Hi, university labs and small sensor firms keep asking us for a benchtop mask aligner they can work by hand. It should hold a chrome mask over a resist-coated wafer, let the user line up the marks by eye, and print the pattern 1:1 with ultraviolet light. They can't afford the automatic machines. I expect about 30 a year. We'd sell at around 5 million yen, so it has to cost under 2 million to build.

It takes 100 mm wafers, 0.5 to 2 mm thick, and 5 inch masks (126.6 mm square, 2.3 mm thick). Users need at least ±5 mm in X and Y, ±6° of fine rotation and 60° of coarse rotation. They want to see two marks at once, anywhere from 20 to 54 mm apart. Aim for 3 µm lines, layers within 2 µm of each other, light even within 10% over the wafer, and 15 wafers an hour. Opening a door must shut the ultraviolet source down, no exposure may start unless the light is aimed at the mask, and whatever people touch stays under 60 °C.

At rest it must fit a 1200 x 750 mm bench under a shelf 1.1 m up, and weigh less than 200 kg. Things that swing may pass over the bench's edge, and a power box may stand underneath. The labs have 100 V mains, vacuum at -0.08 MPa and nitrogen at 0.5 MPa, both in 6 mm tube, and a 100 mm exhaust duct. We're an ordinary instrument builder: machine shop, sheet metal, welding and 3D printing in house, with moulders, foundries, grinders, platers and optics dealers nearby.

**Design reasoning**

## What the brief comes down to

Only two parts have to stay still against each other: mask and wafer. The structure between them must be short and stiff. The microscope and the light source may move once alignment is done.

- **Overlay.** 2 µm by hand calls for slides without play and a fine feed. At 0.5 mm a turn, 2 µm is 1.4° of knob, or 0.75 mm at the rim of a 60 mm knob.
- **Contact.** The wafer must press evenly whatever its thickness. I aim for about 17 N.
- **Swinging mass.** I estimate the lamp house at 21 kg, centred 200 mm from its column: 206 N x 0.2 m = 41 N m.
- **Careless hands.** I allow a 100 N shove on the lamp's lever.

## Two instruments, one stage

| Choice | Taken | Alternative, and why it loses |
|---|---|---|
| Viewing and exposing | Microscope and lamp house swing in by turns | A shuttling stage needs (212 + 168)/2 = 190 mm of travel to clear barrel and microscope, and carries the aligned pair with it |
| Light path | Folded twice | Straight up, the lens at 350 mm, its 420 mm focal length, 325 mm between the reflector's foci and 75 mm of lamp reach 1170 mm, over the 1100 mm limit |
| Stage drive | Micrometer heads | Motors and encoders on four axes spend the cost target on what the user does by hand |
| Lift | Sideways micrometer and 1:3 wedge | A vertical micrometer would sit under two slides, out of reach |
| Base | Ribbed iron casting | A solid steel plate of the same 1000 x 630 x 45 mm weighs 222 kg by itself |

## The loop from mask to wafer

A foot plate and a bed carry two overhanging cheeks with a rail on each. The mask holder lies on the rails. Below it come two crossed-roller slides, a drum, the rotor and the chuck.

Contact pushes the holder up. Vacuum in a 24 x 57 mm pocket in the left rail pulls it down with about 109 N. About the holder's left edge, 22 N of contact lifts with 22 x 0.129 = 2.8 N m. The pocket (109 x 0.022) and the holder's 13.5 N weight (x 0.129) hold with 4.1 N m.

## Bringing the wafer up flat

The chuck sits on a ball segment of 40 mm radius in a 90° cone. Nitrogen floats it while the wafer finds the mask, then vacuum locks it. The ball's centre lies in the face of a standard 0.525 mm wafer, so levelling doesn't shift the pattern.

One turn of the lift knob gives 0.5/3 = 0.17 mm, so a 50 µm separation is about 108° of knob from where contact ends. The wedge runs 0.5 mm of lift past contact. A preloaded spring in the tappet takes up the rest: for a 2 mm substrate 1.475 + 0.5 = 1.98 mm, of 2.6 mm available. The spring starts at 2.15 N/mm x 22 mm = 47 N. About 31 N of that carries the lifted parts, and the thick substrate adds 4 N.

For fine rotation a 0.5 mm pitch screw pushes an arm at 85 mm radius, 0.34° a turn. A sprung plunger opposite removes the backlash. Coarse rotation is a lever on the ball seat.

## Columns that come back to the same place

The lamp column is a 38 mm steel tube in two bronze bushes, 88 mm between centres. Each takes 41/0.088 = 466 N, or 0.31 MPa on 38 x 40 mm. A thrust ball bearing carries the weight. With friction of 0.15 the swing needs about 2.7 N m, 19 N at the lever's ball.

The microscope hangs on an arm with an elbow. Both joints close against fine stop screws. Between wafers the elbow stays locked and only the arm swings aside, so the objectives return to the marks. That serves the 15 wafers an hour.

## Light, heat and locked doors

A 250 W mercury lamp, an elliptical reflector and a fly-eye of 25 rod lenses feed a 180 mm collimator. The fly-eye is there for evenness. A cold mirror passes the infrared to a finned absorber. The warm air leaves through the exhaust duct. A 92 mm fan rated 87 m³/h in free air would draw an estimated 17 m³/h through the house. If all 250 W goes into that, the air warms by 250/(17/3600 x 1.2 x 1005) = 44 K, which in a 23 °C lab puts 67 °C air behind the thin steel cowl. So the fan is a faster one of the same size, rated 130 m³/h. Through the same openings the flow grows with the fan's speed, to 17 x 130/87 = 25 m³/h, for a rise of 44 x 17/25 = 30 K and 53 °C air behind the cowl. Whether the lamp burns steadily in that draught has to be tested.

The lamp supply's enable line runs through both door switches, the lid switch and a thermal cut-out. The shutter's circuit runs through a switch under the lamp pedestal that closes only over the mask.

## Thirty a year: what each family is made of

| Pieces | Material | Process, and what it asks |
|---|---|---|
| Base, pedestals | cast iron | sand cast from one pattern each, machined where parts bolt on |
| Foot, bed, cheeks, rails, holder, tables | aluminium 6061-T6 | milled; pockets with cutter radii |
| Columns, lever, collars | steel C45 | turned; columns ground and chromed |
| Rotor, tappet, column bushes | bronze CuSn12 | turned |
| Lift shaft, ball, seat | stainless 420 | turned, hardened, ground; shaft and ball with rounded inside corners |
| Wedge | tool steel O1 | milled, hardened, ground |
| Chuck | aluminium 6061-T6 | turned, anodised, lapped |
| Cabinet, hood, console cover | steel DC01, 1.5 mm | laser, press brake, welding; one bend radius |
| Decks, mirror stands | aluminium 5052-H32 | laser cut, stands bent |

Moulded covers would need tools that 30 machines a year can't repay.

Bought: micrometer heads, roller guides, bearings, lamp, optics, binocular head, valves, regulator, timer, switches and power supplies.

## Order of assembly

1. Feet, caps and unions on the base.
2. Foot plate, then the bed with its cheeks, Y slide, X slide.
3. Drum, wedge, rotor with lift shaft, tangent drive, ball seat, chuck; then rails and mask holder.
4. Console chassis and hoses.
5. Lamp column, floor with barrel, mirrors, decks; cabinet from above, hood from the front, lamp through the roof.
6. Console cover, panel and regulator.
7. Microscope column, arm, microscope, illuminator.

## Check against the brief

| Target | Verdict |
|---|---|
| 100 mm wafers, 0.5 to 2 mm | Met: locating pins 0.4 mm high; tappet uses 1.98 of 2.6 mm |
| 5 inch mask | Met: nest 127.3 mm |
| X, Y ±5 mm | Met: ±6 mm |
| Rotation ±6° and 60° | Met: about ±6.8°, where the screw's clip stops it, and 70°; still over 60° with X and fine rotation at their ends |
| Marks 20 to 54 mm apart | Met: 18 to 60 mm |
| 3 µm lines, 2 µm overlay, 10% evenness | To be tested |
| 15 wafers an hour | To be tested |
| Source off at an open door; exposure only over the mask | Missed at the hood's side cover, which has no switch; otherwise met in the wiring, each switch to be tested on every machine |
| Under 60 °C to the touch | To be tested; 53 °C air behind the cowl at an estimated 25 m³/h. The roof lid, 14 mm over the lamp's holder, may get hotter, and its heat has to be worked out |
| 1200 x 750 mm at rest, 1.1 m high | Met: 1085 x about 660 mm, 996 mm high |
| Under 200 kg | Estimated at 150 kg; to be weighed |
| 100 V, vacuum, nitrogen, duct | Met on the machine itself: fused inlet, 6 mm unions, 99 mm collar for the duct. The lamp's 40 V 6.3 A supply stands apart, isn't in the model, and has still to be chosen for 100 V |
| Under 2 million yen | Not costed; parts and labour have to be priced before release. Hand drives, bought optics and bent sheet serve it |

Trade-offs I accept, two hazards I don't, and a question for the buyer:

- Nothing stops an operator from swinging the microscope into the lamp house. The order of work has to be taught. A hand between them can be crushed, so an interlock must hold one aside before the other can start to swing in; its form, and the time it costs per wafer, have to be worked out.
- Swung back, the lamp house reaches about 130 mm behind the base, so the bench needs room there.
- There is no hard vacuum contact and no nitrogen purge at the mask, which limits the finest lines. If 3 µm doesn't print without them, the mask holder and chuck have to get them.
- In the last 0.5 mm of the chuck's fall the ball lock's port runs out of its gap seal and leaks a little. The wafer is then being unloaded.
- The hood's side cover is held by screws and has no switch. Taken off with the lamp lit, it bares eyes and skin to ultraviolet, so it needs one in the lamp supply's enable line; the switch's place in the hood and the way of its leads have to be worked out.
- Lifting the lamp out through the roof takes about 1170 mm of height, more than the 1.1 m shelf leaves. This stays open: the buyer has to say whether labs can clear the space above for a lamp change, and if they can't, the lamp needs another way out.

The model that follows doesn't have the interlock or the extra switch yet. Both protect people, so the machine can't be released before they are in and tested.

design.py (build123d, millimetres) builds the pieces and their assembly, and ends with product, the parts list, where each made piece names the folder of its shop programs. Its other words: bodies: what moves as one, the first standing still; joins: how the copies of a body hold; joints: a tree, each at 0 in the pose drawn; stops: copies that meet at the end of a range; couples: gears, screws, belts and cables; followers: pushed along until they touch; springs: their two ends; order: each copy with the way it comes from, and how far; show: about six seconds of the product at work; seat: steadied by a rider; yearly: how many are made in a year; spec: the ratings, loads, sizes and flows of such a product; turn: leaves its place by turning; drives: what moves each axis; tools: tool points with their payload; harnesses: wires and cables with their ends, holds and runs, cut to length. Part 1 of 9:

FILE: design.py
import math

from build123d import *


UP, DOWN, LEFT, RIGHT, FRONT, BACK = (0, 0, 1), (0, 0, -1), (-1, 0, 0), (1, 0, 0), (0, -1, 0), (0, 1, 0)
CUT = Mode.SUBTRACT
SHEET = 1.5
CLEAR = {2: 2.4, 2.5: 2.9, 3: 3.4, 4: 4.5, 5: 5.5, 6: 6.6, 8: 9}  # ISO 273 medium
HEAD_BORE = {3: 6, 4: 8, 5: 10, 6: 11, 8: 15}
SINK = {3: 3.5, 4: 4.5, 5: 5.5, 6: 6.5, 8: 9}  # a cap screw's head lies just under the face
WASHER_T = {3: 0.5, 8: 1.6}  # ISO 7089
PRESS, BUSH_PRESS, RUN = 0.03, 0.08, 0.04  # a shaft or bush is so much over or under its bore
BUSH_CLOSE = 0.06  # a pressed bush's bore closes by this much, so it is turned that much over
CLINCH_HOLE = 4.2  # for a self-clinching nut M3
PIPE_D, PIPE_PITCH = 9.73, 0.907  # G1/8, ISO 228
QUENCH_R = 0.5  # inside corners of what is hardened
PIN_FIT = 0.02  # a pressed dowel's hole takes the undersize reamer
RELIEF = {0.5: (0.8, 1), 0.7: (1.1, 1.5), 0.75: (1.2, 2), 0.8: (1.3, 2), 1: (1.6, 2), 1.25: (2, 2.5), 1.5: (2.3, 3), 2: (3, 4)}  # DIN 76, by pitch: under the diameter, wide


def grid(xs, ys, zs):
    return [(x, y, z) for x in xs for y in ys for z in zs]


def both(v):
    return (-v, v)


def polar(r, angle, z=0):
    return (r * math.cos(math.radians(angle)), r * math.sin(math.radians(angle)), z)


def circle_of(n, d, z=0, start=0):
    return [polar(d / 2, start + k * 360 / n, z) for k in range(n)]


def level(points, z):
    return [(p[0], p[1], z) for p in points]


def shifted(points, x=0, y=0, z=0):
    return [(p[0] + x, p[1] + y, p[2] + z) for p in points]


def at(point, way=UP):
    return Location(Plane(point, z_dir=way))


# Base
BASE_W, BASE_D, BASE_H, BASE_CORNER, BASE_EDGE, TOP = 1000, 630, 45, 6, 2.5, 55  # TOP: its face over the bench
BASE_SKIN, BASE_WALL, RIB_T, RIB_H, CORNER_PAD = 10, 10, 8, 35, 85
RIBS_X, RIBS_Y = (-350, -205, 70, 290), (-105, 55, 185)
FEET = grid(both(460), both(255), [-RIB_H])
LIFT_Y, LIFT_Z = 282, -19
UNIONS = grid([-BASE_W / 2], (-196, -168), [-21])
CONSOLE_WAY, CONSOLE_WAY_D = (-440, -136, 0), 36  # hoses enter the console from below
DECK_UNIONS = [(-84, 163, 0), (-88, 125, 0), (-108, 163, 0), (5, 30, 0)]  # mask, ball lock, regulator and chuck hose pass down here
RATING_PLATE_AT, RATING_PLATE, RATING_SCREWS = (-370, -265), (70, 45, 0.5), grid(both(32), both(19.5), [0])
RIB_CLIPS, TRUNK_D = [(RIBS_X[0], -165, -RIB_H), (-280, RIBS_Y[0], -RIB_H), (RIBS_X[1], 10, -RIB_H), (-112, RIBS_Y[1], -RIB_H)], 9.6  # screws of the hose clips
CABLE_WAY, CABLE_WAY_D, CABLE_D, CABLE_CLIPS = (-266, -130, 0), 24, 4.8, grid(range(-205, 316, 130), RIBS_Y[:1], [-RIB_H])  # of the column cable
STAGE_X, STAGE_Y = 70, -127
LAMP_X, LAMP_Y = 423, -48
LAMP_WAY_D = 100  # the column's foot and its switch hang through the base
POST_X, POST_Y = -137, -17  # microscope column
CONSOLE_X, CONSOLE_Y = -372, -168
REGULATOR_X, REGULATOR_Y = -142, 92

# Stage frame
FRAME_W, FRAME_D, FOOT_T = 258, 230, 24
NOTCH_W, NOTCH_Y = 48, -87
BED_W, BED_D, BED_T = 240, 222, 11
BED_TOP = TOP + FOOT_T + BED_T
CHEEK_T, CHEEK_H, CHEEK_THROAT, CHEEK_KNEE, CHEEK_NOSE = 20, 175, 28, 71, 30
CHEEK_X = (BED_W - CHEEK_T) / 2
RAIL_W, RAIL_H, RAIL_GROOVE, RAIL_PLAY, RAIL_SINK = 40, 30, 10, 0.2, 7
RAIL_TOP = BED_TOP + CHEEK_H - RAIL_GROOVE + RAIL_H
FOOT_BOLTS = grid(both(100), both(75), [0])
BED_BOLTS = grid(both(71), both(40), [0])
CHEEK_BOLT_Y, RAIL_BOLT_Y = (45, 95), (-80, 0, 65)
FOOT_DOWELS, BED_DOWELS, CHEEK_DOWEL_Y, DOWEL_IN = grid(both(115), [0], [0]), grid(both(90), [-20], [0]), (59, 81), 10
DOWEL_SLOT_W, DOWEL_SLOT_L = 6 + RUN, 7  # under foot and bed, the second dowel stands in a slot that points at the first
RAIL_PORT_Y, RAIL_PORT_Z, CHEEK_CLIP_Z = -14, -10, 100
RAIL_POCKET, RAIL_POCKET_DEEP, RAIL_RISER_D = ((-9, 15), (-68, -11)), 1, 2

# Mask holder, for a 5 inch mask (SEMI P1) and a 100 mm wafer (SEMI M1)
HOLDER_T, WINDOW = 10, 102
MASK, MASK_T, NEST, NEST_DEPTH = 126.6, 2.3, 127.3, 1.5
WAFER_D, WAFER_T, WAFER_FLAT = 100, 0.525, 32.5
WAFER_FLAT_Y = math.sqrt(WAFER_D ** 2 - WAFER_FLAT ** 2) / 2
MASK_Z = RAIL_TOP + NEST_DEPTH - MASK_T  # the chrome face, where the wafer touches
MASK_GROOVE, MASK_PORT_Y, MASK_CLIP_X, MASK_CLIP_T = 114, 85, 76, 0.3
MASK_PASSAGE_D, MASK_GALLERY_D, MASK_PASSAGE_Z, MASK_GROOVE_W = 2.5, 4, 4.5, 3
MASK_CLIP_Z = RAIL_TOP - WASHER_T[3] - MASK_CLIP_T  # on its washer; the mask bends it by 0.3
PIVOT_Y, EAR_T, EAR_FRONT, HOLDER_NOTCH, HOLDER_OPEN = 100, 12, 93, 88.5, 120
LAND_H, LAND_X, LAND_OUT, LAND_SLOPE, HOLDER_BUFFER = 3, 80, 2, math.radians(HOLDER_OPEN - 90), (20, 4, 8)  # two lands under the open holder's tail stand upright against rubber pads
HOLDER_BUFFER_Y = PIVOT_Y - (FRAME_D / 2 - PIVOT_Y) * math.sin(LAND_SLOPE) - (HOLDER_T / 2 - LAND_H) * math.cos(LAND_SLOPE)
LAND_APEX = (FRAME_D / 2 + LAND_OUT, LAND_H + LAND_OUT * math.tan(LAND_SLOPE))
HANDLE_Y, HOLDER_PIN_L, HOLDER_PIN_SLOT = -105, 20, (1, 1.5)
SHANK_IN, SHANK_END = 6, 16  # a 6 mm pin or lever sits in a plain bore ahead of its M5 end, which keeps bending off the thread
REST_SCREW = (122, 75, HOLDER_T)  # its tip bears on the right rail and sets the holder level
CLAMP_T, CLAMP_W, CLAMP_Z = 12, 26, (-19, 8)
CLAMP_SCREWS, CLAMP_THUMB_X = grid([-CLAMP_T], both(8), [-14]), -5.5
HOSE_POST_X, HOSE_POST_SCREWS, HOSE_POST_H, HOSE_POST_EYE = -106, (-6, 6), 19, (14, 14.5)
HOSE_POST_W, HOSE_POST_D, HOSE_POST_FOOT, HOSE_POST_STEP, HOSE_POST_SCREW_Z = 20, 18, -21, (10, -12), -16

# Crossed roller slides, each drawn as the Y slide: it runs along y and is pushed from -y
SLIDE, SLIDE_H, SLIDE_TRAVEL = 160, 17.5, 6
GUIDE_X, GUIDE_W, GUIDE_H, GUIDE_Z = 53, 8.3, 8, 1.5
GUIDE_HOLE_X, GUIDE_HOLES, GUIDE_SINK = 5.5, (-60, -20, 20, 60), 3.2
PRELOAD_Y, GUIDE_ENDS = (-72, 0, 72), grid([4.5], both(SLIDE / 2), [0])  # the heads of the end screws keep the roller cage in
SADDLE_H, SADDLE_SINK, SADDLE_BOLTS = 9.5, 5, grid(both(33), both(33), [0])
SLIDE_SPRING_X, SLIDE_SPRING_L, SLIDE_SPRING_Z = 17, 50, 5.7
SLIDE_PIN_Y = SLIDE / 2 - SLIDE_SPRING_L - 3  # the springs go in from the saddle's far end, once the table is on
SPRING_KEEPER_W, SPRING_KEEPER_T, SPRING_KEEPER_SCREWS = 46, 2, grid(both(7), [0], [5])
SPINDLE_Z, PAD_OUT = 13.5, 1
BRACKET_AT, BRACKET_T, BRACKET_W, BRACKET_TOP = 95, 22, 28, 15.5
Y_BRACKET_SCREWS, X_BRACKET_SCREWS, BRACKET_GRIP = grid(both(8), [0], [-36]), grid(both(8), [0], [-21.5]), 22
KNOB_D, KNOB_AT, KNOB_T, KNOB_FACE_T, KNOB_SCREWS = 60, 57, 17, 3, circle_of(3, 52, start=30)
SPINNER_D, SPINNER_H = 26, 17.5
KNOB_SET_ANGLE, KNOB_SET_Z = -30, 7
MICROMETER_PITCH, THIMBLE_D = 0.5, 19
TABLE_TOP = BED_TOP + 2 * SLIDE_H

# Lift and rotation; heights over the X table
DRUM_D, DRUM_H, DRUM_BORE, DRUM_FLAT, FLANGE_D, FLANGE_T = 132, 120, 108, 62, 155, 9
DRUM_BOLTS = circle_of(3, 144, start=30)
ROTOR_BEARING, ROTOR_BEARING_Z, ROLLER_CIRCLE, ROLLER_D = (60, 90, 13), 35, 74.2, 4.9
OUTER_RING_SCREWS, INNER_RING_SCREWS = circle_of(6, 99), circle_of(4, 51, start=45)
ROTOR_D, ROTOR_H, GUIDE_LEAD_D, DRUM_SHOULDER, INNER_RING, CLAMP_RING_T = 70, 70, 41, 82, (68, 42), 4
SHAFT_D, SHAFT_FOOT, BALL_GUIDE_Z, SPRING_SEAT_Z, SHAFT_SPRING_L = 30, 24, 48, 35, 24
TAPPET_D, TAPPET_FOOT, TAPPET_TOP, TAPPET_BORE, TAPPET_STROKE = 16, 18, 55, 13.5, 2.6  # it lifts the shaft through a preloaded spring, which yields at contact
CROSS_PIN_D, CROSS_PIN_L, CROSS_PIN_Z = 4, 28, 31
BALL_GUIDE_D, BALL_GUIDE_L, SEAL_GAP, PORT_FLOOR = 40, 14, 0.05, 13  # between its two preloaded guides the shaft passes a gap seal, which doesn't rub
KEY_Z, KEY_D, KEYWAY_W, KEYWAY_FLOOR, KEY_SEAT, KEY_THREAD_L, KEY_HEAD = 78, 4, 4.1, 11, 30, 9, (11, 5)
KEY_PLUNGER, KEY_PLUNGER_IN = (9, 9, KEY_Z), 0.5  # its ball presses off centre, and keeps one flank of the keyway on the key
BEARING_NIP = 0.3  # the rotor's bearing stands so far out of both its seats, so that the clamp rings bear on it alone
LIFT_ANGLE, LIFT_AXIS_Z, LIFT_BLOCK_R, LIFT_BLOCK_L, LIFT_BLOCK_W, LIFT_BLOCK_H = -45, 10, 102, 35, 32, 21
LIFT_BLOCK_SCREWS = grid([-16], both(11), [0])
LIFT_STROKE, WEDGE_TRAVEL, WEDGE_HEAD, WEDGE_TAIL, WEDGE_MID, WEDGE_FLOOR = 5, 15, 20, -34, 14, 2
FOLLOWER_D, WEDGE_SPRING_L, WEDGE_W = 10, 24, 8
PLUG_NOSE_D, PLUG_THREAD_L, PLUG_HEAD, PLUG_SEAT = 5, 17, (14, 5), 65
LIFT_RESERVE = 0.5  # the wedge runs on past contact: a thinner wafer reaches the mask too, and the tappet takes up the rest
WEDGE_RESERVE = LIFT_RESERVE * WEDGE_TRAVEL / LIFT_STROKE
WEDGE_SLOT = (WEDGE_TAIL - WEDGE_RESERVE + 0.4, 0), (WEDGE_HEAD + WEDGE_TRAVEL - 0.4, 0)
WEDGE_RAMP = [(x, WEDGE_MID + x * LIFT_STROKE / WEDGE_TRAVEL) for x in (6, -21)]
FOLLOWER_Z = WEDGE_MID + FOLLOWER_D / 2 * math.hypot(1, LIFT_STROKE / WEDGE_TRAVEL)
LIFT_KNOB_AT, LIFT_KNOB_L, LIFT_KNOB_D, LIFT_GRIP_L, LIFT_SPINNER_D, LIFT_CAP_T, LIFT_THIMBLE_D, LIFT_SET_ANGLE = 74, 62, 49, 30, 27, 7, 31, -90
LIFT_THIMBLE_IN, LIFT_CAP_SEAT, LIFT_SET_Z, LIFT_STEM_SCREW, LIFT_BLOCK_SINK = 20, 12, 10, -6, 6
THETA_Z, THETA_R, THETA_FINE, THETA_COARSE, THETA_PITCH, THETA_TRAVEL = 70, 85, 7, 35, 0.5, 10.25
THETA_ROOT, THETA_ARM_L, THETA_ARM_R, THETA_LEVER_L, LUG_THREAD = ROTOR_D / 2 - 1, 61, 5, 64, 12
THETA_PLATE_W, THETA_SLOT_W, LUG_H, THETA_NUT_D, THETA_KNOB_D, THETA_FLUTES, PLUNGER_TUBE_D, PLUNGER_TUBE_L = 84, 12, 34, 20, 22, 20, 15.5, 62
LUG_X, LUG_T, LUG_L, LUG_SINK, LUG_SCREW_Z, THETA_PLATE_T, THETA_PLATE_SCREW_Z = 25, 12, 25, 2, 11, 8, (-27, 32)
PLUNGER_D, PLUNGER_L, PLUNGER_SPRING_L, THETA_ARM_STEP = 8, 42, 42, 20
E_CLIP_T = 0.7  # DIN 6799 4
THETA_CLIP_Z, THETA_THREAD_END = LUG_X - LUG_T / 2 - THETA_ARM_R - THETA_TRAVEL - E_CLIP_T, 58  # from the screw's tip; the clip meets the nut
SEAT_D, SEAT_Z, SEAT_H, SEAT_FLOOR, LEVER_Z = 106, 111, 32, 10, 18
BALL_R, BALL_H, CHUCK_D, CHUCK_T, CHUCK_PORT_ANGLE = 40, 21.5, 106, 10, 135
CHUCK_Z = MASK_Z - WAFER_T - CHUCK_T
SEAT_CONE = [(2 * (z + TABLE_TOP + SEAT_Z - MASK_Z + BALL_R * math.sqrt(2)), z) for z in (SEAT_H, SEAT_FLOOR)]  # 90 degrees, tangent to the ball
CHUCK_PILOT, CHUCK_PILOT_L, BALL_SINK, SEAT_PILOT = 20, 8, 7, 20
BALL_PILOT_L, BALL_ROOT = CHUCK_PILOT_L + 1, 0.5
CHUCK_SEAL = (9.9, 6.2, 1)  # DIN 7603; shuts the screw's hole against the ball lock's vacuum
CHUCK_GROOVES, CHUCK_HOLES, CHUCK_PORT_Z = (44, 30, 15), (22, 37), 4.5
WAFER_PIN_D, WAFER_PIN_L, WAFER_PIN_OUT, TWEEZER_W, TWEEZER_R, TWEEZER_DEEP = 2, 6, 0.4, 12, 46, 2
WAFER_PINS = grid(both(12), [-WAFER_FLAT_Y - WAFER_PIN_D / 2], [CHUCK_T]) + [(-(WAFER_D + WAFER_PIN_D) / 2, 0, CHUCK_T)]  # two for the flat and one for the rim, lower than the wafer
HOSE_BLOCK_X, HOSE_BLOCK_Y, HOSE_BLOCK_SCREW = -57, 73, 11
HOSE_BLOCK_H, HOSE_BLOCK_PORT = 12, (-10, 0, 5.5)

# Columns
COLUMN_D, COLUMN_BUSH_D, COLUMN_BUSH_L, PEDESTAL_FLANGE_T = 38, 44, 40, 17
LAMP_PEDESTAL, LAMP_BOLTS = (140, 100, 90, 139), circle_of(4, 122)  # flange, root and top diameter, height
POST_PEDESTAL, POST_BOLTS = (112, 71, 61, 146), circle_of(4, 92)
POST_SET_Z, POST_SET_ANGLE = (50, 120), 70
SPRING_WASHER = (12.7, 8.1, 2)  # DIN 7980
LAMP_COLUMN_Z, LAMP_COLUMN_L, LAMP_COLUMN_BORE, CIRCLIP_Z = 46, 498, 20, 61
CIRCLIP_GROOVE, CIRCLIP_T = 36, 1.75  # DIN 471
THRUST_BEARING, THRUST_Z, THRUST_TRACK, THRUST_BALL = (45, 65, 14), 191, 27.5, 7.938  # 51109
CAP_Z, CAP_H, COLLAR_D, COLLAR_H, COLLAR_SET_ANGLES = 194.5, 29.5, 60, 23, (-90, 180)
COLLAR_Z = CAP_Z + CAP_H
LEVER_ANGLE, LEVER_D, LEVER_L, LEVER_SEAT = 32, 16, 104, 28.5
LOCK_Z, PAD_L = 140, 8
LAMP_SWING, LAMP_STOP_R, LAMP_STOP_ANGLE, DRIVE_PIN = 80, 39, 220, polar(25, 120)
HOME_ANGLE, HOME_R, HOME_PIN_R = 190, 38, 12  # over the mask, a pin in the column's foot closes a switch in the shutter's circuit
DETENT_D, DETENT_L, DETENT_BALL, DETENT_OUT, DETENT_SLOT, DETENT_DEEP, DETENT_GAP, DIMPLE_D = 6, 14, 3.5, 1, 1, 1.2, 0.25, 3  # ball plungers mark both ends of the lamp's swing, and the parked arm
LAMP_DETENT_ANGLE, ARM_DETENT_ANGLE, BEARING_SLEEVE = 70, 70, (4, 8)  # the sleeve's length in the washer and in the cap
SOCKET_D, SOCKET_Z, SOCKET_H, SOCKET_FLANGE_D, SOCKET_FLANGE_T = 88, 412, 142, 127, 14
SOCKET_BOLTS, SOCKET_SET_Z, SOCKET_SET_ANGLE = circle_of(4, 108, start=45), (30, 100), 60
DOG_D, DOG_L, DOG_IN = 5.5, 4, 3.5  # ISO 4028 M8; the dogs of collar and socket stand in holes of the column
HEAD_PLATE_X, HEAD_PLATE_W, HEAD_PLATE_T = (-122, 66), 140, 20
FLOOR_BOLTS = grid((-105, 0), both(55), [0])
POST_L, POST_COLLAR_H, POST_RING_H, SLEEVE_D = 466, 23, 34, 68
POST_COLLAR_ANGLE, POST_RING_ANGLE, ARM_LOCK_ANGLE = -42, -78, -70
RACE_Z, ARM_Z, SLEEVE_H, ARM_LOCK_Z, STOP_RING_Z = 389, 399, 87, 437.5, 487
NEEDLE_BEARING = (55.6, 38.1, 3.6)  # NTA-2435 between two washers TRA-2435
POST_RING_Z = RACE_Z - NEEDLE_BEARING[2] - POST_RING_H
POST_COLLAR_Z = POST_RING_Z - POST_COLLAR_H
SAFETY_COLLAR_D, STOP_RING_H, STOP_RING_ANGLES = 57, 11, (100, 220)

# Microscope; its frame stands between the objectives, and the elbow lies behind them
SCOPE_X, SCOPE_Y, ELBOW_Y = -271, -135, 150
ELBOW_X = ((SCOPE_Y + ELBOW_Y - POST_Y) ** 2 - (STAGE_Y + ELBOW_Y - POST_Y) ** 2) / (2 * (STAGE_X - SCOPE_X)) + POST_X - (STAGE_X + SCOPE_X) / 2  # the same reach parked and at work
ARM_L = math.hypot(SCOPE_X + ELBOW_X - POST_X, SCOPE_Y + ELBOW_Y - POST_Y)
ARM_ANGLE = math.degrees(math.atan2(SCOPE_Y + ELBOW_Y - POST_Y, SCOPE_X + ELBOW_X - POST_X))
ARM_SWING = 360 + math.degrees(math.atan2(STAGE_Y + ELBOW_Y - POST_Y, STAGE_X + ELBOW_X - POST_X)) - ARM_ANGLE
ARM_RANGE = ARM_SWING + 6  # the slots of arm and elbow run on past the stop screws
ARM_STOP_R, ELBOW_STOP_R, HUB_D, HUB_Z, HUB_H = 28, 22, 56, 410, 60
ARM_W, ELBOW_D, ELBOW_BUSH_D, ELBOW_HEAD_D, ELBOW_LOCK = 36, 20, 26, 26, polar(20, 130)
YOKE_Z, YOKE_H, YOKE_EAR, YOKE_FACE, YOKE_WEB, YOKE_SINK = 394, 92, 15, 96, 20, 6
STOP_D, STOP_PITCH, STOP_TRAVEL, STOP_SEAT, STOP_SPRING_L, STOP_NECK, STOP_KNOB = 5, 0.5, 2.5, 31.5, 14, (10, 4), (18, 11)  # arm and elbow each come to work against a fine screw, which also finds the marks
STOP_PIN_D, STOP_PIN_L, STOP_PIN_HEAD, STOP_PIN_THREAD, ARM_SLOT_DEEP, ARM_STOP_Z, ARM_STOP_CLEAR = 5, 20, (9, 4), (6, 0.75), 9, 480.5, 14
ELBOW_STOP, ELBOW_STOP_Z, YOKE_END, WEB_INSET = (-34, -14), 471.5, -40, 5  # where the arm's pin stands in the yoke at work
ELBOW_ANVIL = tuple(Vector(ARM_L, 0, HUB_Z + HUB_H - WEB_INSET) + Vector(ELBOW_STOP).rotate(Axis.Z, -ARM_ANGLE - ARM_SWING))
FOCUS_TRAVEL, FOCUS_Y, FOCUS_Z, FOCUS_W, FOCUS_THREAD_END = 10, 82, 440, 64, 20
DOVETAIL_NECK, DOVETAIL_T, DOVETAIL_L, GIB_T = 15, 12, 120, 3
FOCUS_PLAY, GIB_ROOM = 0.02, GIB_T + 0.3
FOCUS_NUT_H, FOCUS_KNOB_D, FOCUS_KNOB_L, FOCUS_HUB_D, FOCUS_HUB_L, FOCUS_SET_Z, FOCUS_END_PLAY = 20, 40, 66, 16, 52, -8, 0.1
FOCUS_COLLAR, FOCUS_STUB, FOCUS_CLIP_Z = (YOKE_H / 2 + 1.5, YOKE_H / 2 + 5.5), 15, -YOKE_H / 2 - FOCUS_END_PLAY  # over the nut
DOVETAIL_SCREWS, FOCUS_BOLTS = grid(both(8), [0], both(42)), grid(both(22), [0], both(21))
GIB_SCREWS, GIB_SEAT = grid([FOCUS_W / 2], [6.5], both(34)), 11  # their tips sit in the gib, and lock nuts keep the setting
BODY_W, BODY_FRONT, BODY_BACK, BODY_Z, BODY_TOP, BODY_T = 168, -30.5, 60, 332, 521, 8
BODY_WALL_X, BODY_H = (BODY_W - BODY_T) / 2, BODY_TOP - BODY_Z - 2 * BODY_T
BODY_SCREWS = grid(both(BODY_WALL_X), (-8, 40), [0])
COVER_SCREW_Z, BACK_SCREW_Z = (346, 406, 509), (365, 495)
SIDE_COVER_Y, SIDE_COVER_Z, SIDE_SCREWS = (-17, 50), (393, 487), grid([0], (20, 44), (399, 481))
OBJECTIVE_X, OBJECTIVE_TRAVEL, CARRIAGE_W, CARRIAGE_Z, CARRIAGE_H = 9, 21, 17.9, 342, 36
ROD_Y, ROD_Z, FIBRE_Z, LEAD_Y, LEAD_Z = 17, 349, 367, -21.5, 336
KEEPER_X = OBJECTIVE_X + OBJECTIVE_TRAVEL + CARRIAGE_W / 2
KEEPER_SCREWS, SPACING_SHOULDER = grid([12], both(5.5), [-5]), BODY_W / 2 + 0.55  # a wave washer under the shoulder takes up the end play
BRIDGE_SCREW_Z, LUG_HOLES = (410, 470), both(3.5)
HEAD_Z, HEAD_TILT, HEAD_L, EYE_SPACING, FACE_SCREWS = 507, 22, 108, 52, grid(both(47), both(12), [0])
HEAD_SCREWS, SEAT_SCREWS, PORT_SCREWS = grid(both(24), [0], (-20, -2)), grid(both(14), [-26], [0]), grid(both(24), (-8, 44), [0])
PHOTO_Y, CAMERA_PORT_W, CAMERA_PORT_H, CAMERA_PORT_SINK, PHOTO_TUBE_D, PHOTO_TUBE_H, PHOTO_THREAD, PHOTO_POCKET_H = 35, 64, 22, 8, 38, 41, 18, 18
EYE_LENS_D, EYE_LENS_Z = 15, 18
EYE_Y, EYE_TUBE_L, FIBRE_PORT_D, FIBRE_PORT_L, FIBRE_SCREW_Z, LIGHT_PORT_SCREW_Z = 2, 20, 15, 22, 15, 22
HEAD_SEAT_T, HEAD_BEAM_Z, HEAD_BEAM_D, LENS_HOLDER_SCREWS, LENS_HOLDER_SCREW_Z, BULB_HOLDER_H, BULB_HOLDER_SCREWS = 10, -5, 16, both(9), 2, 10, both(9)
PRISM, RELAY_X, RELAY_Z, PRISM_Z = 15, 58, 415, (385.5, 463.5, HEAD_Z + HEAD_BEAM_Z)  # each f 100 relay has its focus on the field prism's edge
FIELD_OFFSET, BRIDGE_H = 1.4, 133  # each objective's axis leaves the field prism so far from its edge, in the middle of its half field
HEAD_LENS_D, HEAD_LENS_IN, CAMERA_LENS_D, CAMERA_LENS_Z = 15, 5.5, 12, 23  # the first makes the light parallel for the head, the second images the edge 17.5 over the port
GUIDE_D, GUIDE_CLIPS, CORD_D, CORD_CLIP, CLIP_REACH, CLIP_FOOT = 7.5, grid(both(8), [-3], [CAMERA_PORT_H]), 5.7, (1, 206, BODY_T / 2), 11, 2.4  # the clips' screws
PAIR_D, PAIR_CLIP, PAIR_REACH, CORD_LUG = 13, (0, 41, 0), 16, 36
LIGHT_W, LIGHT_D, LIGHT_H, LIGHT_Y, LIGHT_Z, LIGHT_WALL, LIGHT_FLOOR = 106, 93, 130, 140, 572, 6, 11
LIGHT_LEGS, LIGHT_POST_H, LIGHT_FAN_Z, FERRULE_L, PLUG_L = grid(both(60), both(40), [0]), 14, 62, 12, 40
LIGHT_SCREWS = grid(both(46), [0], (6, 124))
LIGHT_FAN_SCREWS = grid(both(25), both(25), [-SHEET])
LIGHT_PORT_Y, LIGHT_PORT_Z, LIGHT_PORT_L, LIGHT_SOCKET_Y, LIGHT_SOCKET_Z = -8, 42.5, 27, 12, 102
CONDENSER_SEAT, LIGHT_PORT_SNOUT = -8.5, -18  # the lens stands 43 from the filament, and images it on the fibres 17 behind
LIGHT_SOCKET_FLANGE, LIGHT_SOCKET_SCREWS, ROOF_VENT_L = 31, circle_of(3, 25, start=-90), 44
ROOF_VENT_W, ROOF_VENT_Y = 4, range(-21, 22, 7)

# Lamp house; its frame stands on the column, x points away from the barrel
LAMP_ANGLE = math.degrees(math.atan2(LAMP_Y - STAGE_Y, LAMP_X - STAGE_X))
BARREL_X = -math.hypot(LAMP_X - STAGE_X, LAMP_Y - STAGE_Y)
COLUMN_DOGS = [(angle, COLLAR_Z + COLLAR_H / 2) for angle in COLLAR_SET_ANGLES] + [(LAMP_ANGLE + SOCKET_SET_ANGLE, SOCKET_Z + z) for z in SOCKET_SET_Z]
HOUSE_Z = SOCKET_Z + SOCKET_H + HEAD_PLATE_T  # heights below count from here
HOUSE_W, FLOOR_T = 256, 10
SKIRT_PLAY = 0.25  # on each side of the floor, for the covers' welds and coat
CABINET_FRONT, CABINET_BACK, CABINET_H = -222, 22, 418
HOOD_FRONT, HOOD_NOSE, HOOD_RIDGE, HOOD_H = -478, 48, -295, 238
SKIRT_Z, CABINET_SCREW_X, HOOD_SCREW_X, HOOD_SCREW_Y = 5, (-203, -98, 7), (-454, -349, -244), both(73)
DOOR_X, DOOR_Z, DOOR_GAP = (-204, 4), (40, 282, 398), 0.8
UPPER_HINGES, LOWER_HINGES, HINGE_HOLES, HINGE_AXIS, HINGE_T = (306, 373), (81, 236), (6.5, 8), 2, 0.9
HINGE_X = DOOR_X[0] + DOOR_GAP / 2
LATCH_X, LATCH_Z, LATCH_HOLES = -16, (340, 239, 84), both(10)
TONGUE_RAMP, DOOR_BOND_X, WALL_BOND_Y, BOND_Z = 1, -180, -112, [(378, 284), (135, 41)]  # heights of each door's earth stud and of its fellow on the wall
VENT_X, VENT_Z, VENT_W, VENT_H = -105, 234, 115, 40
HATCH = [(-392, 38), (-241, 38), (-241, 184), (-289, 184), (-392, 76)]
HATCH_SCREWS = [(-363, 43), (-268, 43), (-246, 155), (-310, 155)]
COWL, COWL_D, FAN_Z = 128, 62, 333
EXHAUST_D, EXHAUST_L = 99, 16  # takes a 100 mm duct, EN 1506
GRILLE_SLOT, GRILLE_ROWS = 5, range(-35, 36, 7)
SMALL_FAN, LARGE_FAN = (60, 25, 50, 4, 57, 31, 7, 3, 3, 1.2), (92, 25, 82.5, 4, 88.2, 37, 7, 4, 3, 1.4)  # catalogue sizes
COWL_SCREWS, FAN_SCREWS = grid([0], both(45), both(73)), grid([0], both(LARGE_FAN[2] / 2), both(LARGE_FAN[2] / 2))
BAFFLE, BAFFLE_GAP, GROMMET_Z, CABINET_STUDS = 96, 10, FAN_Z - 55, [(-20, 215), (-45, 75), (5, 110)]  # the studs take two clips and the earth wire
BARREL_D, BARREL_H, BARREL_WALL, BARREL_SCREW_Z, BARREL_SCREW_ANGLES = 212, 239, 3, -7, range(0, 360, 90)
SPIGOT_SCREWS = circle_of(4, 193, start=45)
LENS_THREAD, LENS_PITCH, LENS_THREAD_L, LENS_CELL_RIM = 208, 2, 22, 3  # the lens cell is loaded on the bench and screwed in from below
LENS_D, LENS_EDGE, LENS_SEAT, LENS_CLEAR, LENS_SAG, LENS_SCREWS = 180, 6, 15, 170, 9.2, circle_of(6, 192)
LENS_PAD_T, LENS_RING_Z = 1, LENS_SEAT + LENS_EDGE + 0.8 - BARREL_H  # the pad is squeezed by a fifth
SPANNER_D, SPANNER_HOLES, CELL_LAND, CELL_LOCK_Z, CELL_LOCK_ANGLE = 5, circle_of(4, 190, start=15), 6.5, 7, 70  # a pin spanner tightens the cell, and a set screw on its plain land locks it
CELL_LAND_D = LENS_THREAD - RELIEF[LENS_PITCH][0]
BEAM_Z, ARC_X, ARC_Z, COLD_TILT, FOLD_TILT = 116, -100, 306, -45, 135
DECK_Z, DECK_T, UPPER_DECK_Z, DECK_POSTS = 245, 6, 341, grid(both(90), both(90), [0])
REFLECTOR_A, REFLECTOR_B, REFLECTOR_RIM = 187.5, 93.5, 172  # half axes of the ellipse
ADJUSTER_Z, ADJUSTERS, INSULATORS, LEAD_POST = 361, circle_of(3, 90, start=30), grid(both(27), [0], [0]), (-45, 92, 0)
CENTRING_D, CENTRING_BORE, CENTRING_T, LAMP_FLANGE_D, LAMP_FLANGE_T, LAMP_STEM_D, LAMP_FIN_D = 106, 36, 4, 68, 4, 16, 42
DECK, DECK_POST_D, REFLECTOR_MOUTH, CHIMNEY_D = 206, 12, 156, 60
DECK_GAP, DECK_SEAL_T, DECK_SEAL_BORE = 1.5, 1.5, 200  # the reflector deck and its seal part inlet from fan, so that the air passes the lamp
LOOM_PASS, FAN_LEADS_PASS, LEAD_BUSH_AT, LEAD_BUSH_BORE = (109, -82), (116, -5), (-66, 90, 0), 3  # where wires cross the decks
VENT_BAFFLE_D, VENT_BAFFLE_W, VENT_BAFFLE_Z, TRAP_W, TRAP_Z = 20, VENT_W + 16, (150, 261), 104, (160, 184)  # the air goes down behind the vent and up the duct, a way that light can't take
DUCT_W, DUCT_D, DUCT_FLANGE, NOZZLE_W, NOZZLE_Z = 124, 19, 15, 70, (213, 239)  # the duct's nozzle blows at the anode's base and nut
DUCT_Y = SHEET + VENT_BAFFLE_D + SHEET + DECK_GAP - HOUSE_W / 2
DUCT_SCREWS = grid([VENT_X - ARC_X + x for x in both(DUCT_W / 2 + 10)], [DUCT_Y + DUCT_D / 2], [0])
HOOD_SEAL = 6
ROOF_OPENING, LID_D, LID_SCREWS = 130, 160, circle_of(4, 146, start=45)  # the lamp lifts out here on its holder
ROD_D, ROD_L, ROD_THREAD_L, ROD_COLLAR_D, ROD_COLLAR_Z = 8, 57, 26, 16, 48  # the centring screws reach through the lid; a collar under it stops the light
LAMP_NUT_D, LAMP_NUT_CORE, LAMP_NUT_FINS = 24, 8, range(5, 18, 4)  # it hangs in the shadow of the reflector's neck
GLASS_T, STAND_T, CLIP_OUT, CLIP_T, CLIP_BITE = 3, 3, 9, 0.2, 0.4
COLD_MIRROR, FOLD_MIRROR = (130, 100, -GLASS_T - STAND_T), (160, 130, GLASS_T)  # length, width, the stand's underside over the mirror's face
LAMP_REACH, INSULATOR_H, LAMP_HOLDER_H = 65, 20, 19  # arc to the base's shoulder
WALL_X, WALL_T, SHUTTER_Z, SHUTTER_SWING = -245, 10, 56, 45
WALL_BOLTS, SOLENOID_HOLES = grid([WALL_T / 2], both(45), [0]), both(12)
SHUTTER_HUB_Z, SHUTTER_HUB_D, SHUTTER_HUB_L, BLADE_D, BLADE_ARM, BLADE_T = WALL_T + 1, 15, 8, 48, 13, 0.5
BUFFER_AT, BUFFER_D, BUFFER_L, BUFFER_PIN_Z = -20, 7, 11, 1.5  # along the blade's arm
BUFFERS = [tuple(Vector(BUFFER_AT, side * (BLADE_ARM + BUFFER_D) / 2).rotate(Axis.Z, angle)) for side, angle in ((1, 0), (-1, SHUTTER_SWING))]
LENSLET, LENSLETS, LENSLET_R, FLY_EYE_L = 6, 5, 9.5, 29.6  # each rod has its focus on its far end
FLY_EYE = LENSLET * LENSLETS
CELL_D, CELL_L, CELL_SPIGOT, CELL_PLAY, CELL_SET_Z, CELL_SET_ANGLES, WALL_W, WALL_RIM = 66, 20, 60, 0.1, -6, (0, 90), 120, 12
CELL_PAD_T, CELL_PAD_W, CELL_PAD_ROOM, STOP_PLATE_D, STOP_PLATE_T, STOP_PLATE_LAP, STOP_PLATE_SCREWS = 1.5, 28, 2, 56, 0.8, 0.5, circle_of(4, 47)
ABSORBER_L, ABSORBER_W, ABSORBER_BASE, ABSORBER_H, FIN_T, FIN_Y, ABSORBER_SCREWS = 80, 130, 4, 24, 2.5, range(-48, 49, 12), grid(both(25), both(57), [0])
FLOOR_VENT_D, FLOOR_VENTS = 4.5, grid((-151, -144, -137), range(-24, 25, 8), [0])  # in the shadow of the mirror's stand, air comes in under the absorber's fins
SWITCH_Z, SWITCH_AT, SWITCH_SCREWS, STRIKER_T = (268, 304), (-14, -20.4), grid(both(4.75), [0], [0]), 7
SWITCH_T, SWITCH_PIN_X, SWITCH_FREE, SWITCH_PRESSED, SWITCH_TRAVEL, SWITCH_TABS, SWITCH_EYE = 6.4, -2.5, 10.6, 1.5, 3, (-8, 0.8, 8), -7.1
SWITCH_X = ARC_X + DECK_POSTS[2][0] + SWITCH_AT[0] - SWITCH_PIN_X
SWITCH_REACH = SWITCH_FREE - SWITCH_PRESSED
LID_BRACKET_X, LID_BRACKET_W, LID_BRACKET_FOOT, LID_BRACKET_SCREWS = 61, 24, 30, grid([22], both(6), [STAND_T])
LID_SWITCH_Z = CABINET_H - STRIKER_T - SWITCH_REACH - UPPER_DECK_Z - DECK_T
LID_BOND, ROOF_BOND = polar(50, 210, CABINET_H), (-95, -10, CABINET_H - SHEET)  # earth studs
CUTOUT_AT, CUTOUT_SCREWS, LAMP_SOCKET_AT, LAMP_SOCKET_D, LAMP_SOCKET_PINS = (72, -45), grid(both(12), [0], [0]), (-140, 100, 0), 24, 3
CONTROL_SOCKET_AT, CONTROL_SOCKET_D, CONTROL_SOCKET_PINS = (-45, 100, 0), 16, 4  # enable loop and fan, apart from the ignition pulse
STRIP_AT, STRIP_POLES, STRIP_SCREWS, STRIP_W, STRIP_WIRE_Z = (-100, -92), [8 * k - 20 for k in range(6)], grid([0], both(16), [0]), 16.5, 3.4
LEAD_CLIP_AT, FEED_CLIP_AT, FLOOR_CLIP_AT, FLOOR_EARTHS = (-165, -97, 0), (-106, 5, 0), (-57, -51, 0), [(-45, -108, 0), (10, -108, 0), (-110, 108, 0)]
RING_T, TOOTHED_T, STUD_FLANGE, STUD_L = 0.8, 0.5, 1, 10  # a ring terminal, the toothed washer under it, and a weld stud

# Console; its frame stands at the middle of the front wall's foot
CONSOLE_W, CONSOLE_D, CONSOLE_H, CONSOLE_FRONT, CONSOLE_RUN, CONSOLE_FOOT = 250, 400, 164, 62, 88, 14
PANEL_ANGLE = math.degrees(math.atan2(CONSOLE_H - CONSOLE_FRONT, CONSOLE_RUN))
PANEL_L = math.hypot(CONSOLE_H - CONSOLE_FRONT, CONSOLE_RUN)
CONSOLE_SCREWS = grid(both(105), (-8, CONSOLE_D + 8), [0])
PANEL_SCREWS = grid((-114, 0, 114), (5, 130), [0])
TIMER_AT, DIMMER_AT, DIMMER_TAB = (-68.5, 92), (-68.5, 31), 7.8
TICK_R, TICK_L, TICK_W, TICKS = 20, 3, 0.4, range(-60, 241, 30)
GUARDED_BUTTONS = [(35, 91), (65, 91)]
GUARD_H, GUARD_SILL, GUARD_Y, GUARD_HINGE, BUTTON_W, BUTTON_STROKE = 10, 4, (-12, 14), (0, 11.5, 8.8), 18, 2
BUTTON_ROW = [(16 + 18.6 * k, 42) for k in range(5)]
YELLOW_BUTTONS = [(90.4, 91), BUTTON_ROW[3]]
WHITE_BUTTONS = GUARDED_BUTTONS + BUTTON_ROW[:3] + BUTTON_ROW[4:]
BUTTONS_AT, MOMENTARY = WHITE_BUTTONS + YELLOW_BUTTONS, BUTTON_ROW[::4]  # reset and expose spring back, the others latch
BUTTON_NETS = [(None, None), ("MASK", "MASK_VALVE"), ("RESET", "READY"), ("LIGHT", "FAN"),  # what each button switches, and what lights it; the first carries the mains alone
               ("WAFER", "WAFER_VALVE"), ("START", "SHUTTER"), ("BALL", "BALL_VALVE"), ("FLOAT", "FLOAT_VALVE")]
VALVE_NETS = ("MASK", "BALL", "WAFER", "FLOAT")
BUTTON_NAMES = ("power", "mask", "reset", "light", "wafer", "expose", "ball lock", "float")
CHASSIS_W, CHASSIS_Y, CHASSIS_Z, CHASSIS_T = 230, 70, 10, 2
REAR_Y, REAR_H, REAR_WINDOW = CONSOLE_D - 2, 70, (170, 72)  # the chassis' rear wall carries the sockets
CHASSIS_POSTS = grid(both(108), (78, 377), [0])
CHASSIS_CLIPS = [(-15, 78, 0), (-95, 150, 0), (84, 87, 0), (-20, 338, 0), (97, 211, 0)]  # vacuum, nitrogen, column cable, twice mains
CHASSIS_EARTHS = [(-90, 350, 0), (-95, 300, 0), (25, 82, 0), (108, 140, 0)]  # inlet, supply, column cable, cover
SUPPLY_L, SUPPLY_W, SUPPLY_H, SUPPLY_STEP, SUPPLY_ENDS, SUPPLY_PITCH = 129, 97, 30, 17, 7, 9.5  # catalogue sizes
SUPPLY_AT, SUPPLY_HOLES, SUPPLY_ROW = (25, 275), grid(both(52.5), both(38.5), [0]), 3 + (SUPPLY_ENDS * SUPPLY_PITCH - SUPPLY_W) / 2
SUPPLY_TERMINALS = [((SUPPLY_L - SUPPLY_STEP) / 2, SUPPLY_ROW + (k - SUPPLY_ENDS // 2) * SUPPLY_PITCH, SUPPLY_H - 13) for k in range(SUPPLY_ENDS)]  # L, N, earth, twice minus, twice plus
BOARD_W, BOARD_D, BOARD_T, BOARD_CORNER, BOARD_Z, BOARD_AT, BOARD_HOLES = 90, 100, 1.6, 2, 10, (55, 148), grid(both(40), both(45), [0])
MANIFOLD_AT, MANIFOLD_L, MANIFOLD_W, MANIFOLD_H, VALVE_Y = (-60, 150), 100, 40, 20, (-27, -9, 9, 27)
MANIFOLD_BOLTS, VALVE_HOLES, VALVE_H, GALLERY_X, GALLERY_D = grid([12], both(44), [0]), [(-12.5, -4.5, 0), (12.5, 4.5, 0)], 36, -6, 6
INLET_AT, LIGHT_OUTLET_AT, HOSE_OUTLET_AT = (-50, REAR_Y, 32), (60, REAR_Y, 36), (15, REAR_Y, 22)
INLET_CUT, INLET_HOLES, INLET_TABS = (27.5, 32), both(20), [(-7, 3, -32), (7, 3, -32), (0, 7, -32)]  # IEC 60320 C14: L, N, earth
BUTTON_LUGS, TIMER_POLES, DIMMER_LUGS = grid(both(3.5), both(3.5), [-30]), grid([22], range(-12, 13, 6), [-77]), grid((-5, 0, 5), [-16.5], [-3.8])
LAMP_LUGS, CONTACT_LUGS = BUTTON_LUGS[::2], BUTTON_LUGS[1::2]
POWER_LUGS = CONTACT_LUGS + LAMP_LUGS[:1]  # its neon lies between the switched pole and neutral
MAINS_POST_AT = (62, 112, -SHEET)  # holds the mains wires beside their button
LOOM_POST_AT, LOOM_POST_H, COVER_STUDS_AT = (-12, 78, -SHEET), 50, [(125, 105), (160, 112)]  # the studs take the earth wire and a mains clip
PANEL_BOND, SIDE_BOND = (-98, 50, -SHEET), (SHEET - CONSOLE_W / 2, 70, 80)  # earth studs
REGULATOR_BOLTS, REGULATOR_FOOT_D, REGULATOR_FOOT_T, REGULATOR_POST_D, REGULATOR_POST_H, REGULATOR_PORT_Z = circle_of(3, 48, start=30), 60, 13, 36, 50, 17
REGULATOR_H, REGULATOR_KNOB_TOP = 57, 86
ELBOW_REACH, ELBOW_RISE, UNION_IN, UNION_OUT, BARB_L, PUSH_IN_L, REGULATOR_MOUTH = 15, 8, 16, 12, 8, 16.7, (20, 0, 14)
BRANCH_MOUTHS = grid([0], both(4.25), [26])

# Where the modules stand
STAGE = Pos(STAGE_X, STAGE_Y)
Y_SLIDE = STAGE * Pos(0, 0, BED_TOP)
X_SLIDE = STAGE * Pos(0, 0, BED_TOP + SLIDE_H) * Rot(0, 0, 90)
SLIDES = (Y_SLIDE, X_SLIDE)
GUIDES = [slide * Rot(0, 0, a) * Pos(GUIDE_X, 0, GUIDE_Z + GUIDE_H / 2) for slide in SLIDES for a in (0, 180)]
MICROMETERS = [slide * Pos(0, -BRACKET_AT, SPINDLE_Z) * Rot(90, 0, 0) for slide in SLIDES]
DRUM = STAGE * Pos(0, 0, TABLE_TOP)
LIFT = DRUM * Rot(0, 0, LIFT_ANGLE)
LIFT_DRIVE = LIFT * Pos(LIFT_BLOCK_R, 0, LIFT_AXIS_Z) * Rot(0, 90, 0)
TANGENT = DRUM * Pos(0, -THETA_R, THETA_Z)
HOSE_BLOCK = DRUM * Pos(HOSE_BLOCK_X, HOSE_BLOCK_Y)
CHUCK = STAGE * Pos(0, 0, CHUCK_Z)
HOLDER = STAGE * Pos(0, 0, RAIL_TOP)
HINGE_CLAMP = HOLDER * Pos(-FRAME_W / 2, PIVOT_Y, HOLDER_T / 2)
LAMP = Pos(LAMP_X, LAMP_Y)
HOUSE = LAMP * Pos(0, 0, HOUSE_Z) * Rot(0, 0, LAMP_ANGLE)
DOOR_SIDE = HOUSE * Pos(0, -HOUSE_W / 2) * Rot(90, 0, 0)  # x along the house, y up, z out of the wall
ARC = HOUSE * Pos(ARC_X, 0)
COLD = ARC * Pos(0, 0, BEAM_Z) * Rot(0, COLD_TILT, 0)  # z out of the mirror's face
FOLD = HOUSE * Pos(BARREL_X, 0, BEAM_Z) * Rot(0, FOLD_TILT, 0)
SHUTTER = HOUSE * Pos(WALL_X, 0, SHUTTER_Z) * Rot(0, 90, 0)
INTEGRATOR = HOUSE * Pos(WALL_X, 0, BEAM_Z) * Rot(0, 90, 0)
ABSORBER = COLD * Pos(0, 0, COLD_MIRROR[2]) * Rot(180, 0, 0)
LAMP_FAN = HOUSE * Pos(CABINET_BACK, 0, FAN_Z) * Rot(0, 90, 0)
EXHAUST = LAMP_FAN * Pos(0, 0, LARGE_FAN[1]) * Rot(180, 0, 90)
SWITCH_BRACKETS = [ARC * Pos(*DECK_POSTS[2][:2], z - 3) for z in SWITCH_Z]
LID_BRACKET = ARC * Pos(LID_BRACKET_X, 0, UPPER_DECK_Z + DECK_T)
HOME_SWITCH = Rot(0, 0, HOME_ANGLE) * Pos(HOME_R + SWITCH_PIN_X, CROSS_PIN_D / 2 + SWITCH_REACH, -SWITCH_T) * Rot(0, 0, 180)  # under the lamp's pedestal
SWITCHES = [*[bracket * Pos(*SWITCH_AT) * Rot(0, 0, 180) for bracket in SWITCH_BRACKETS], LID_BRACKET * Location(Plane((0, 0, LID_SWITCH_Z), FRONT, LEFT)), LAMP * Pos(0, 0, TOP) * HOME_SWITCH]
CUTOUT = ARC * Pos(*CUTOUT_AT, UPPER_DECK_Z + DECK_T)

STRIP = HOUSE * Pos(*STRIP_AT, FLOOR_T)
FLOOR = HOUSE * Pos(0, 0, FLOOR_T)
LAMP_SOCKET, CONTROL_SOCKET = HOUSE * at(LAMP_SOCKET_AT, DOWN), HOUSE * at(CONTROL_SOCKET_AT, DOWN)
LAMP_TERMINALS = [ARC * at(level([LEAD_POST], DECK_Z - INSULATOR_H)[0], DOWN), ARC * Pos(0, 0, ADJUSTER_Z + CENTRING_T + INSULATOR_H + LAMP_HOLDER_H)]
WALL_STUDS = [HOUSE * Pos(CABINET_BACK - SHEET, y, z) * Rot(0, -90, 0) for y, z in CABINET_STUDS]  # x points up
POST = Pos(POST_X, POST_Y)
ARM = POST * Rot(0, 0, ARM_ANGLE)
DETENTS = [LAMP * at(polar(LAMP_STOP_R, LAMP_DETENT_ANGLE, CAP_Z - DETENT_GAP), DOWN), POST * Rot(0, 0, ARM_DETENT_ANGLE) * Pos(COLUMN_D / 2 + DETENT_GAP, 0, ARM_LOCK_Z) * Rot(0, -90, 0),
           DRUM * Pos(DETENT_OUT - KEY_PLUNGER_IN, 0) * at(KEY_PLUNGER, LEFT)]
SCOPE = Pos(SCOPE_X, SCOPE_Y)
ELBOW = SCOPE * Pos(ELBOW_X, ELBOW_Y)
STOP_SCREWS = [ARM * at((ARM_STOP_R, -STOP_PIN_D / 2, ARM_STOP_Z), FRONT), ELBOW * Pos(*ELBOW_STOP) * at((0, -STOP_PIN_D / 2, ELBOW_STOP_Z), FRONT)]
FOCUS = SCOPE * Pos(0, BODY_BACK, FOCUS_Z)
FOCUS_KNOB = SCOPE * Pos(0, FOCUS_Y, FOCUS_Z + FOCUS_COLLAR[1]) * Rot(180, 0, 0)
HEAD = SCOPE * Pos(0, BODY_FRONT - SHEET, HEAD_Z)
HEAD_AXIS = Rot(90 - HEAD_TILT, 0, 0)
EYES = HEAD * HEAD_AXIS * Pos(0, 0, HEAD_L)
LIGHT = SCOPE * Pos(0, LIGHT_Y, LIGHT_Z)
LIGHT_PORTS = [LIGHT * Pos(s * LIGHT_W / 2, LIGHT_PORT_Y, LIGHT_PORT_Z) * Rot(0, 0, 90 * s) * Rot(90, 0, 0) for s in both(1)]
LIGHT_SOCKET = Pos(-LIGHT_W / 2, LIGHT_SOCKET_Y, LIGHT_SOCKET_Z) * Rot(0, 0, -90) * Rot(90, 0, 0)  # on the illuminator's case
LIGHT_OUTLET = Pos(LIGHT_OUTLET_AT) * Rot(0, 0, 180) * Rot(90, 0, 0)  # on the chassis
LIGHT_FAN = LIGHT * Pos(0, LIGHT_D / 2, LIGHT_FAN_Z) * Rot(90, 0, 0)
FIBRE_PORTS = [SCOPE * Pos(s * OBJECTIVE_X, -26, FIBRE_Z) * Rot(90, 0, 0) * Rot(0, 0, -90 * s) for s in both(1)]
CONSOLE = Pos(CONSOLE_X, CONSOLE_Y, TOP)
PANEL = CONSOLE * Pos(0, 0, CONSOLE_FRONT) * Rot(PANEL_ANGLE, 0, 0) * Pos(0, 0, SHEET)
CHASSIS = CONSOLE * Pos(0, 0, CHASSIS_Z + CHASSIS_T)
MANIFOLD = CHASSIS * Pos(*MANIFOLD_AT)
SUPPLY = CHASSIS * Pos(*SUPPLY_AT) * Rot(0, 0, 180)
INLET = CHASSIS * Pos(INLET_AT) * Rot(-90, 0, 180)
LOOM_STUDS = [PANEL * Pos(post) * Rot(0, 180, 0) for post in (LOOM_POST_AT, MAINS_POST_AT)]
COVER_STUD, MAINS_STUD = (CONSOLE * Pos(CONSOLE_W / 2 - SHEET, y, z) * Rot(0, -90, 0) for y, z in COVER_STUDS_AT)  # x points up
REGULATOR = Pos(REGULATOR_X, REGULATOR_Y, TOP)


# Features that many pieces share
def places(frame, points, way=UP):
    return [frame * at(p, way) for p in points]


def radial(frame, r, angle, z):
    return frame * at(polar(r, angle, z), polar(1, angle))


def block(x, y, z, mode=Mode.ADD):
    """A box between limits; a single size lies evenly about 0."""
    x, y, z = (sorted(s) if isinstance(s, tuple) else both(s / 2) for s in (x, y, z))
    with Locations((x[0], y[0], z[0])):
        Box(x[1] - x[0], y[1] - y[0], z[1] - z[0], align=Align.MIN, mode=mode)


def boss(d, length, points=((0, 0, 0),), way=UP):
    with Locations(*[at(p, way) for p in points]):
        Cylinder(d / 2, length, align=(Align.CENTER, Align.CENTER, Align.MIN))


def drill(d, depth, points, way=UP):
    """Holes into a face that looks along way."""
    with Locations(*[at(p, way) for p in points]):
        Cylinder(d / 2, depth, align=(Align.CENTER, Align.CENTER, Align.MAX), mode=CUT)


def counterbore(thread, depth, points, way=UP, head=None):
    drill(CLEAR[thread], depth, points, way)
    drill(HEAD_BORE[thread], head or SINK[thread], points, way)


def shank_seats(points, way):
    drill(6, SHANK_IN, points, way)
    drill(5, SHANK_END + 4, points, way)


def dowel_seats(depth, points, way=UP):
    """A hole and a slot for two dowels that stand in a row along x."""
    drill(6, depth, points[:1], way)
    with BuildSketch(Plane(points[1], RIGHT, way)) as seat:
        SlotOverall(DOWEL_SLOT_L, DOWEL_SLOT_W)
    extrude(seat.sketch, -depth, mode=CUT)


def cross_drill(d, r, depth, angle, z):
    drill(d, depth, [polar(r, angle, z)], polar(1, angle))


def outline(points, plane=Plane.XY, radius=0):
    turn = sum(a[0] * b[1] - b[0] * a[1] for a, b in zip(points, [*points[1:], points[0]]))
    with BuildSketch(plane) as sketch:
        Polygon(*(points if turn > 0 else points[::-1]), align=None)
        if radius:
            fillet(sketch.vertices(), radius)
    return sketch.sketch


def panel(x, y, plane=Plane.XY, radius=0):
    x, y = (s if isinstance(s, tuple) else both(s / 2) for s in (x, y))
    return outline([(x[0], y[0]), (x[1], y[0]), (x[1], y[1]), (x[0], y[1])], plane, radius)


def section(*points):
    """Half section of a turned piece, from diameters and heights."""
    return outline([(d / 2, z) for d, z in points], Plane.XZ)


def eased(half_section, *corners):
    """Rounds inside corners for the quench; they are given by diameter and height."""
    return half_section.face().fillet_2d(QUENCH_R, [half_section.vertices().sort_by_distance((d / 2, 0, z))[0] for d, z in corners])


def slot(a, b, width, plane=Plane.XY):
    with BuildSketch(plane) as sketch:
        SlotCenterPoint(((a[0] + b[0]) / 2, (a[1] + b[1]) / 2), b, width)
    return sketch.sketch


def stop_slot(r, start, sweep, pin, z):
    """An arc in which a pin runs through sweep, with play at its flanks."""
    short = math.degrees(0.25 / r)
    with BuildSketch(Plane.XY.offset(z)) as sketch:
        with BuildLine() as arc:
            CenterArc((0, 0), r, start + short, sweep - 2 * short)
        SlotArc(arc.edges()[0], pin + 0.5)
    return sketch.sketch


def hexagon(flats, z):
    with BuildSketch(Plane.XY.offset(z)) as sketch:
        RegularPolygon(flats / 2, 6, major_radius=False)
    return sketch.sketch
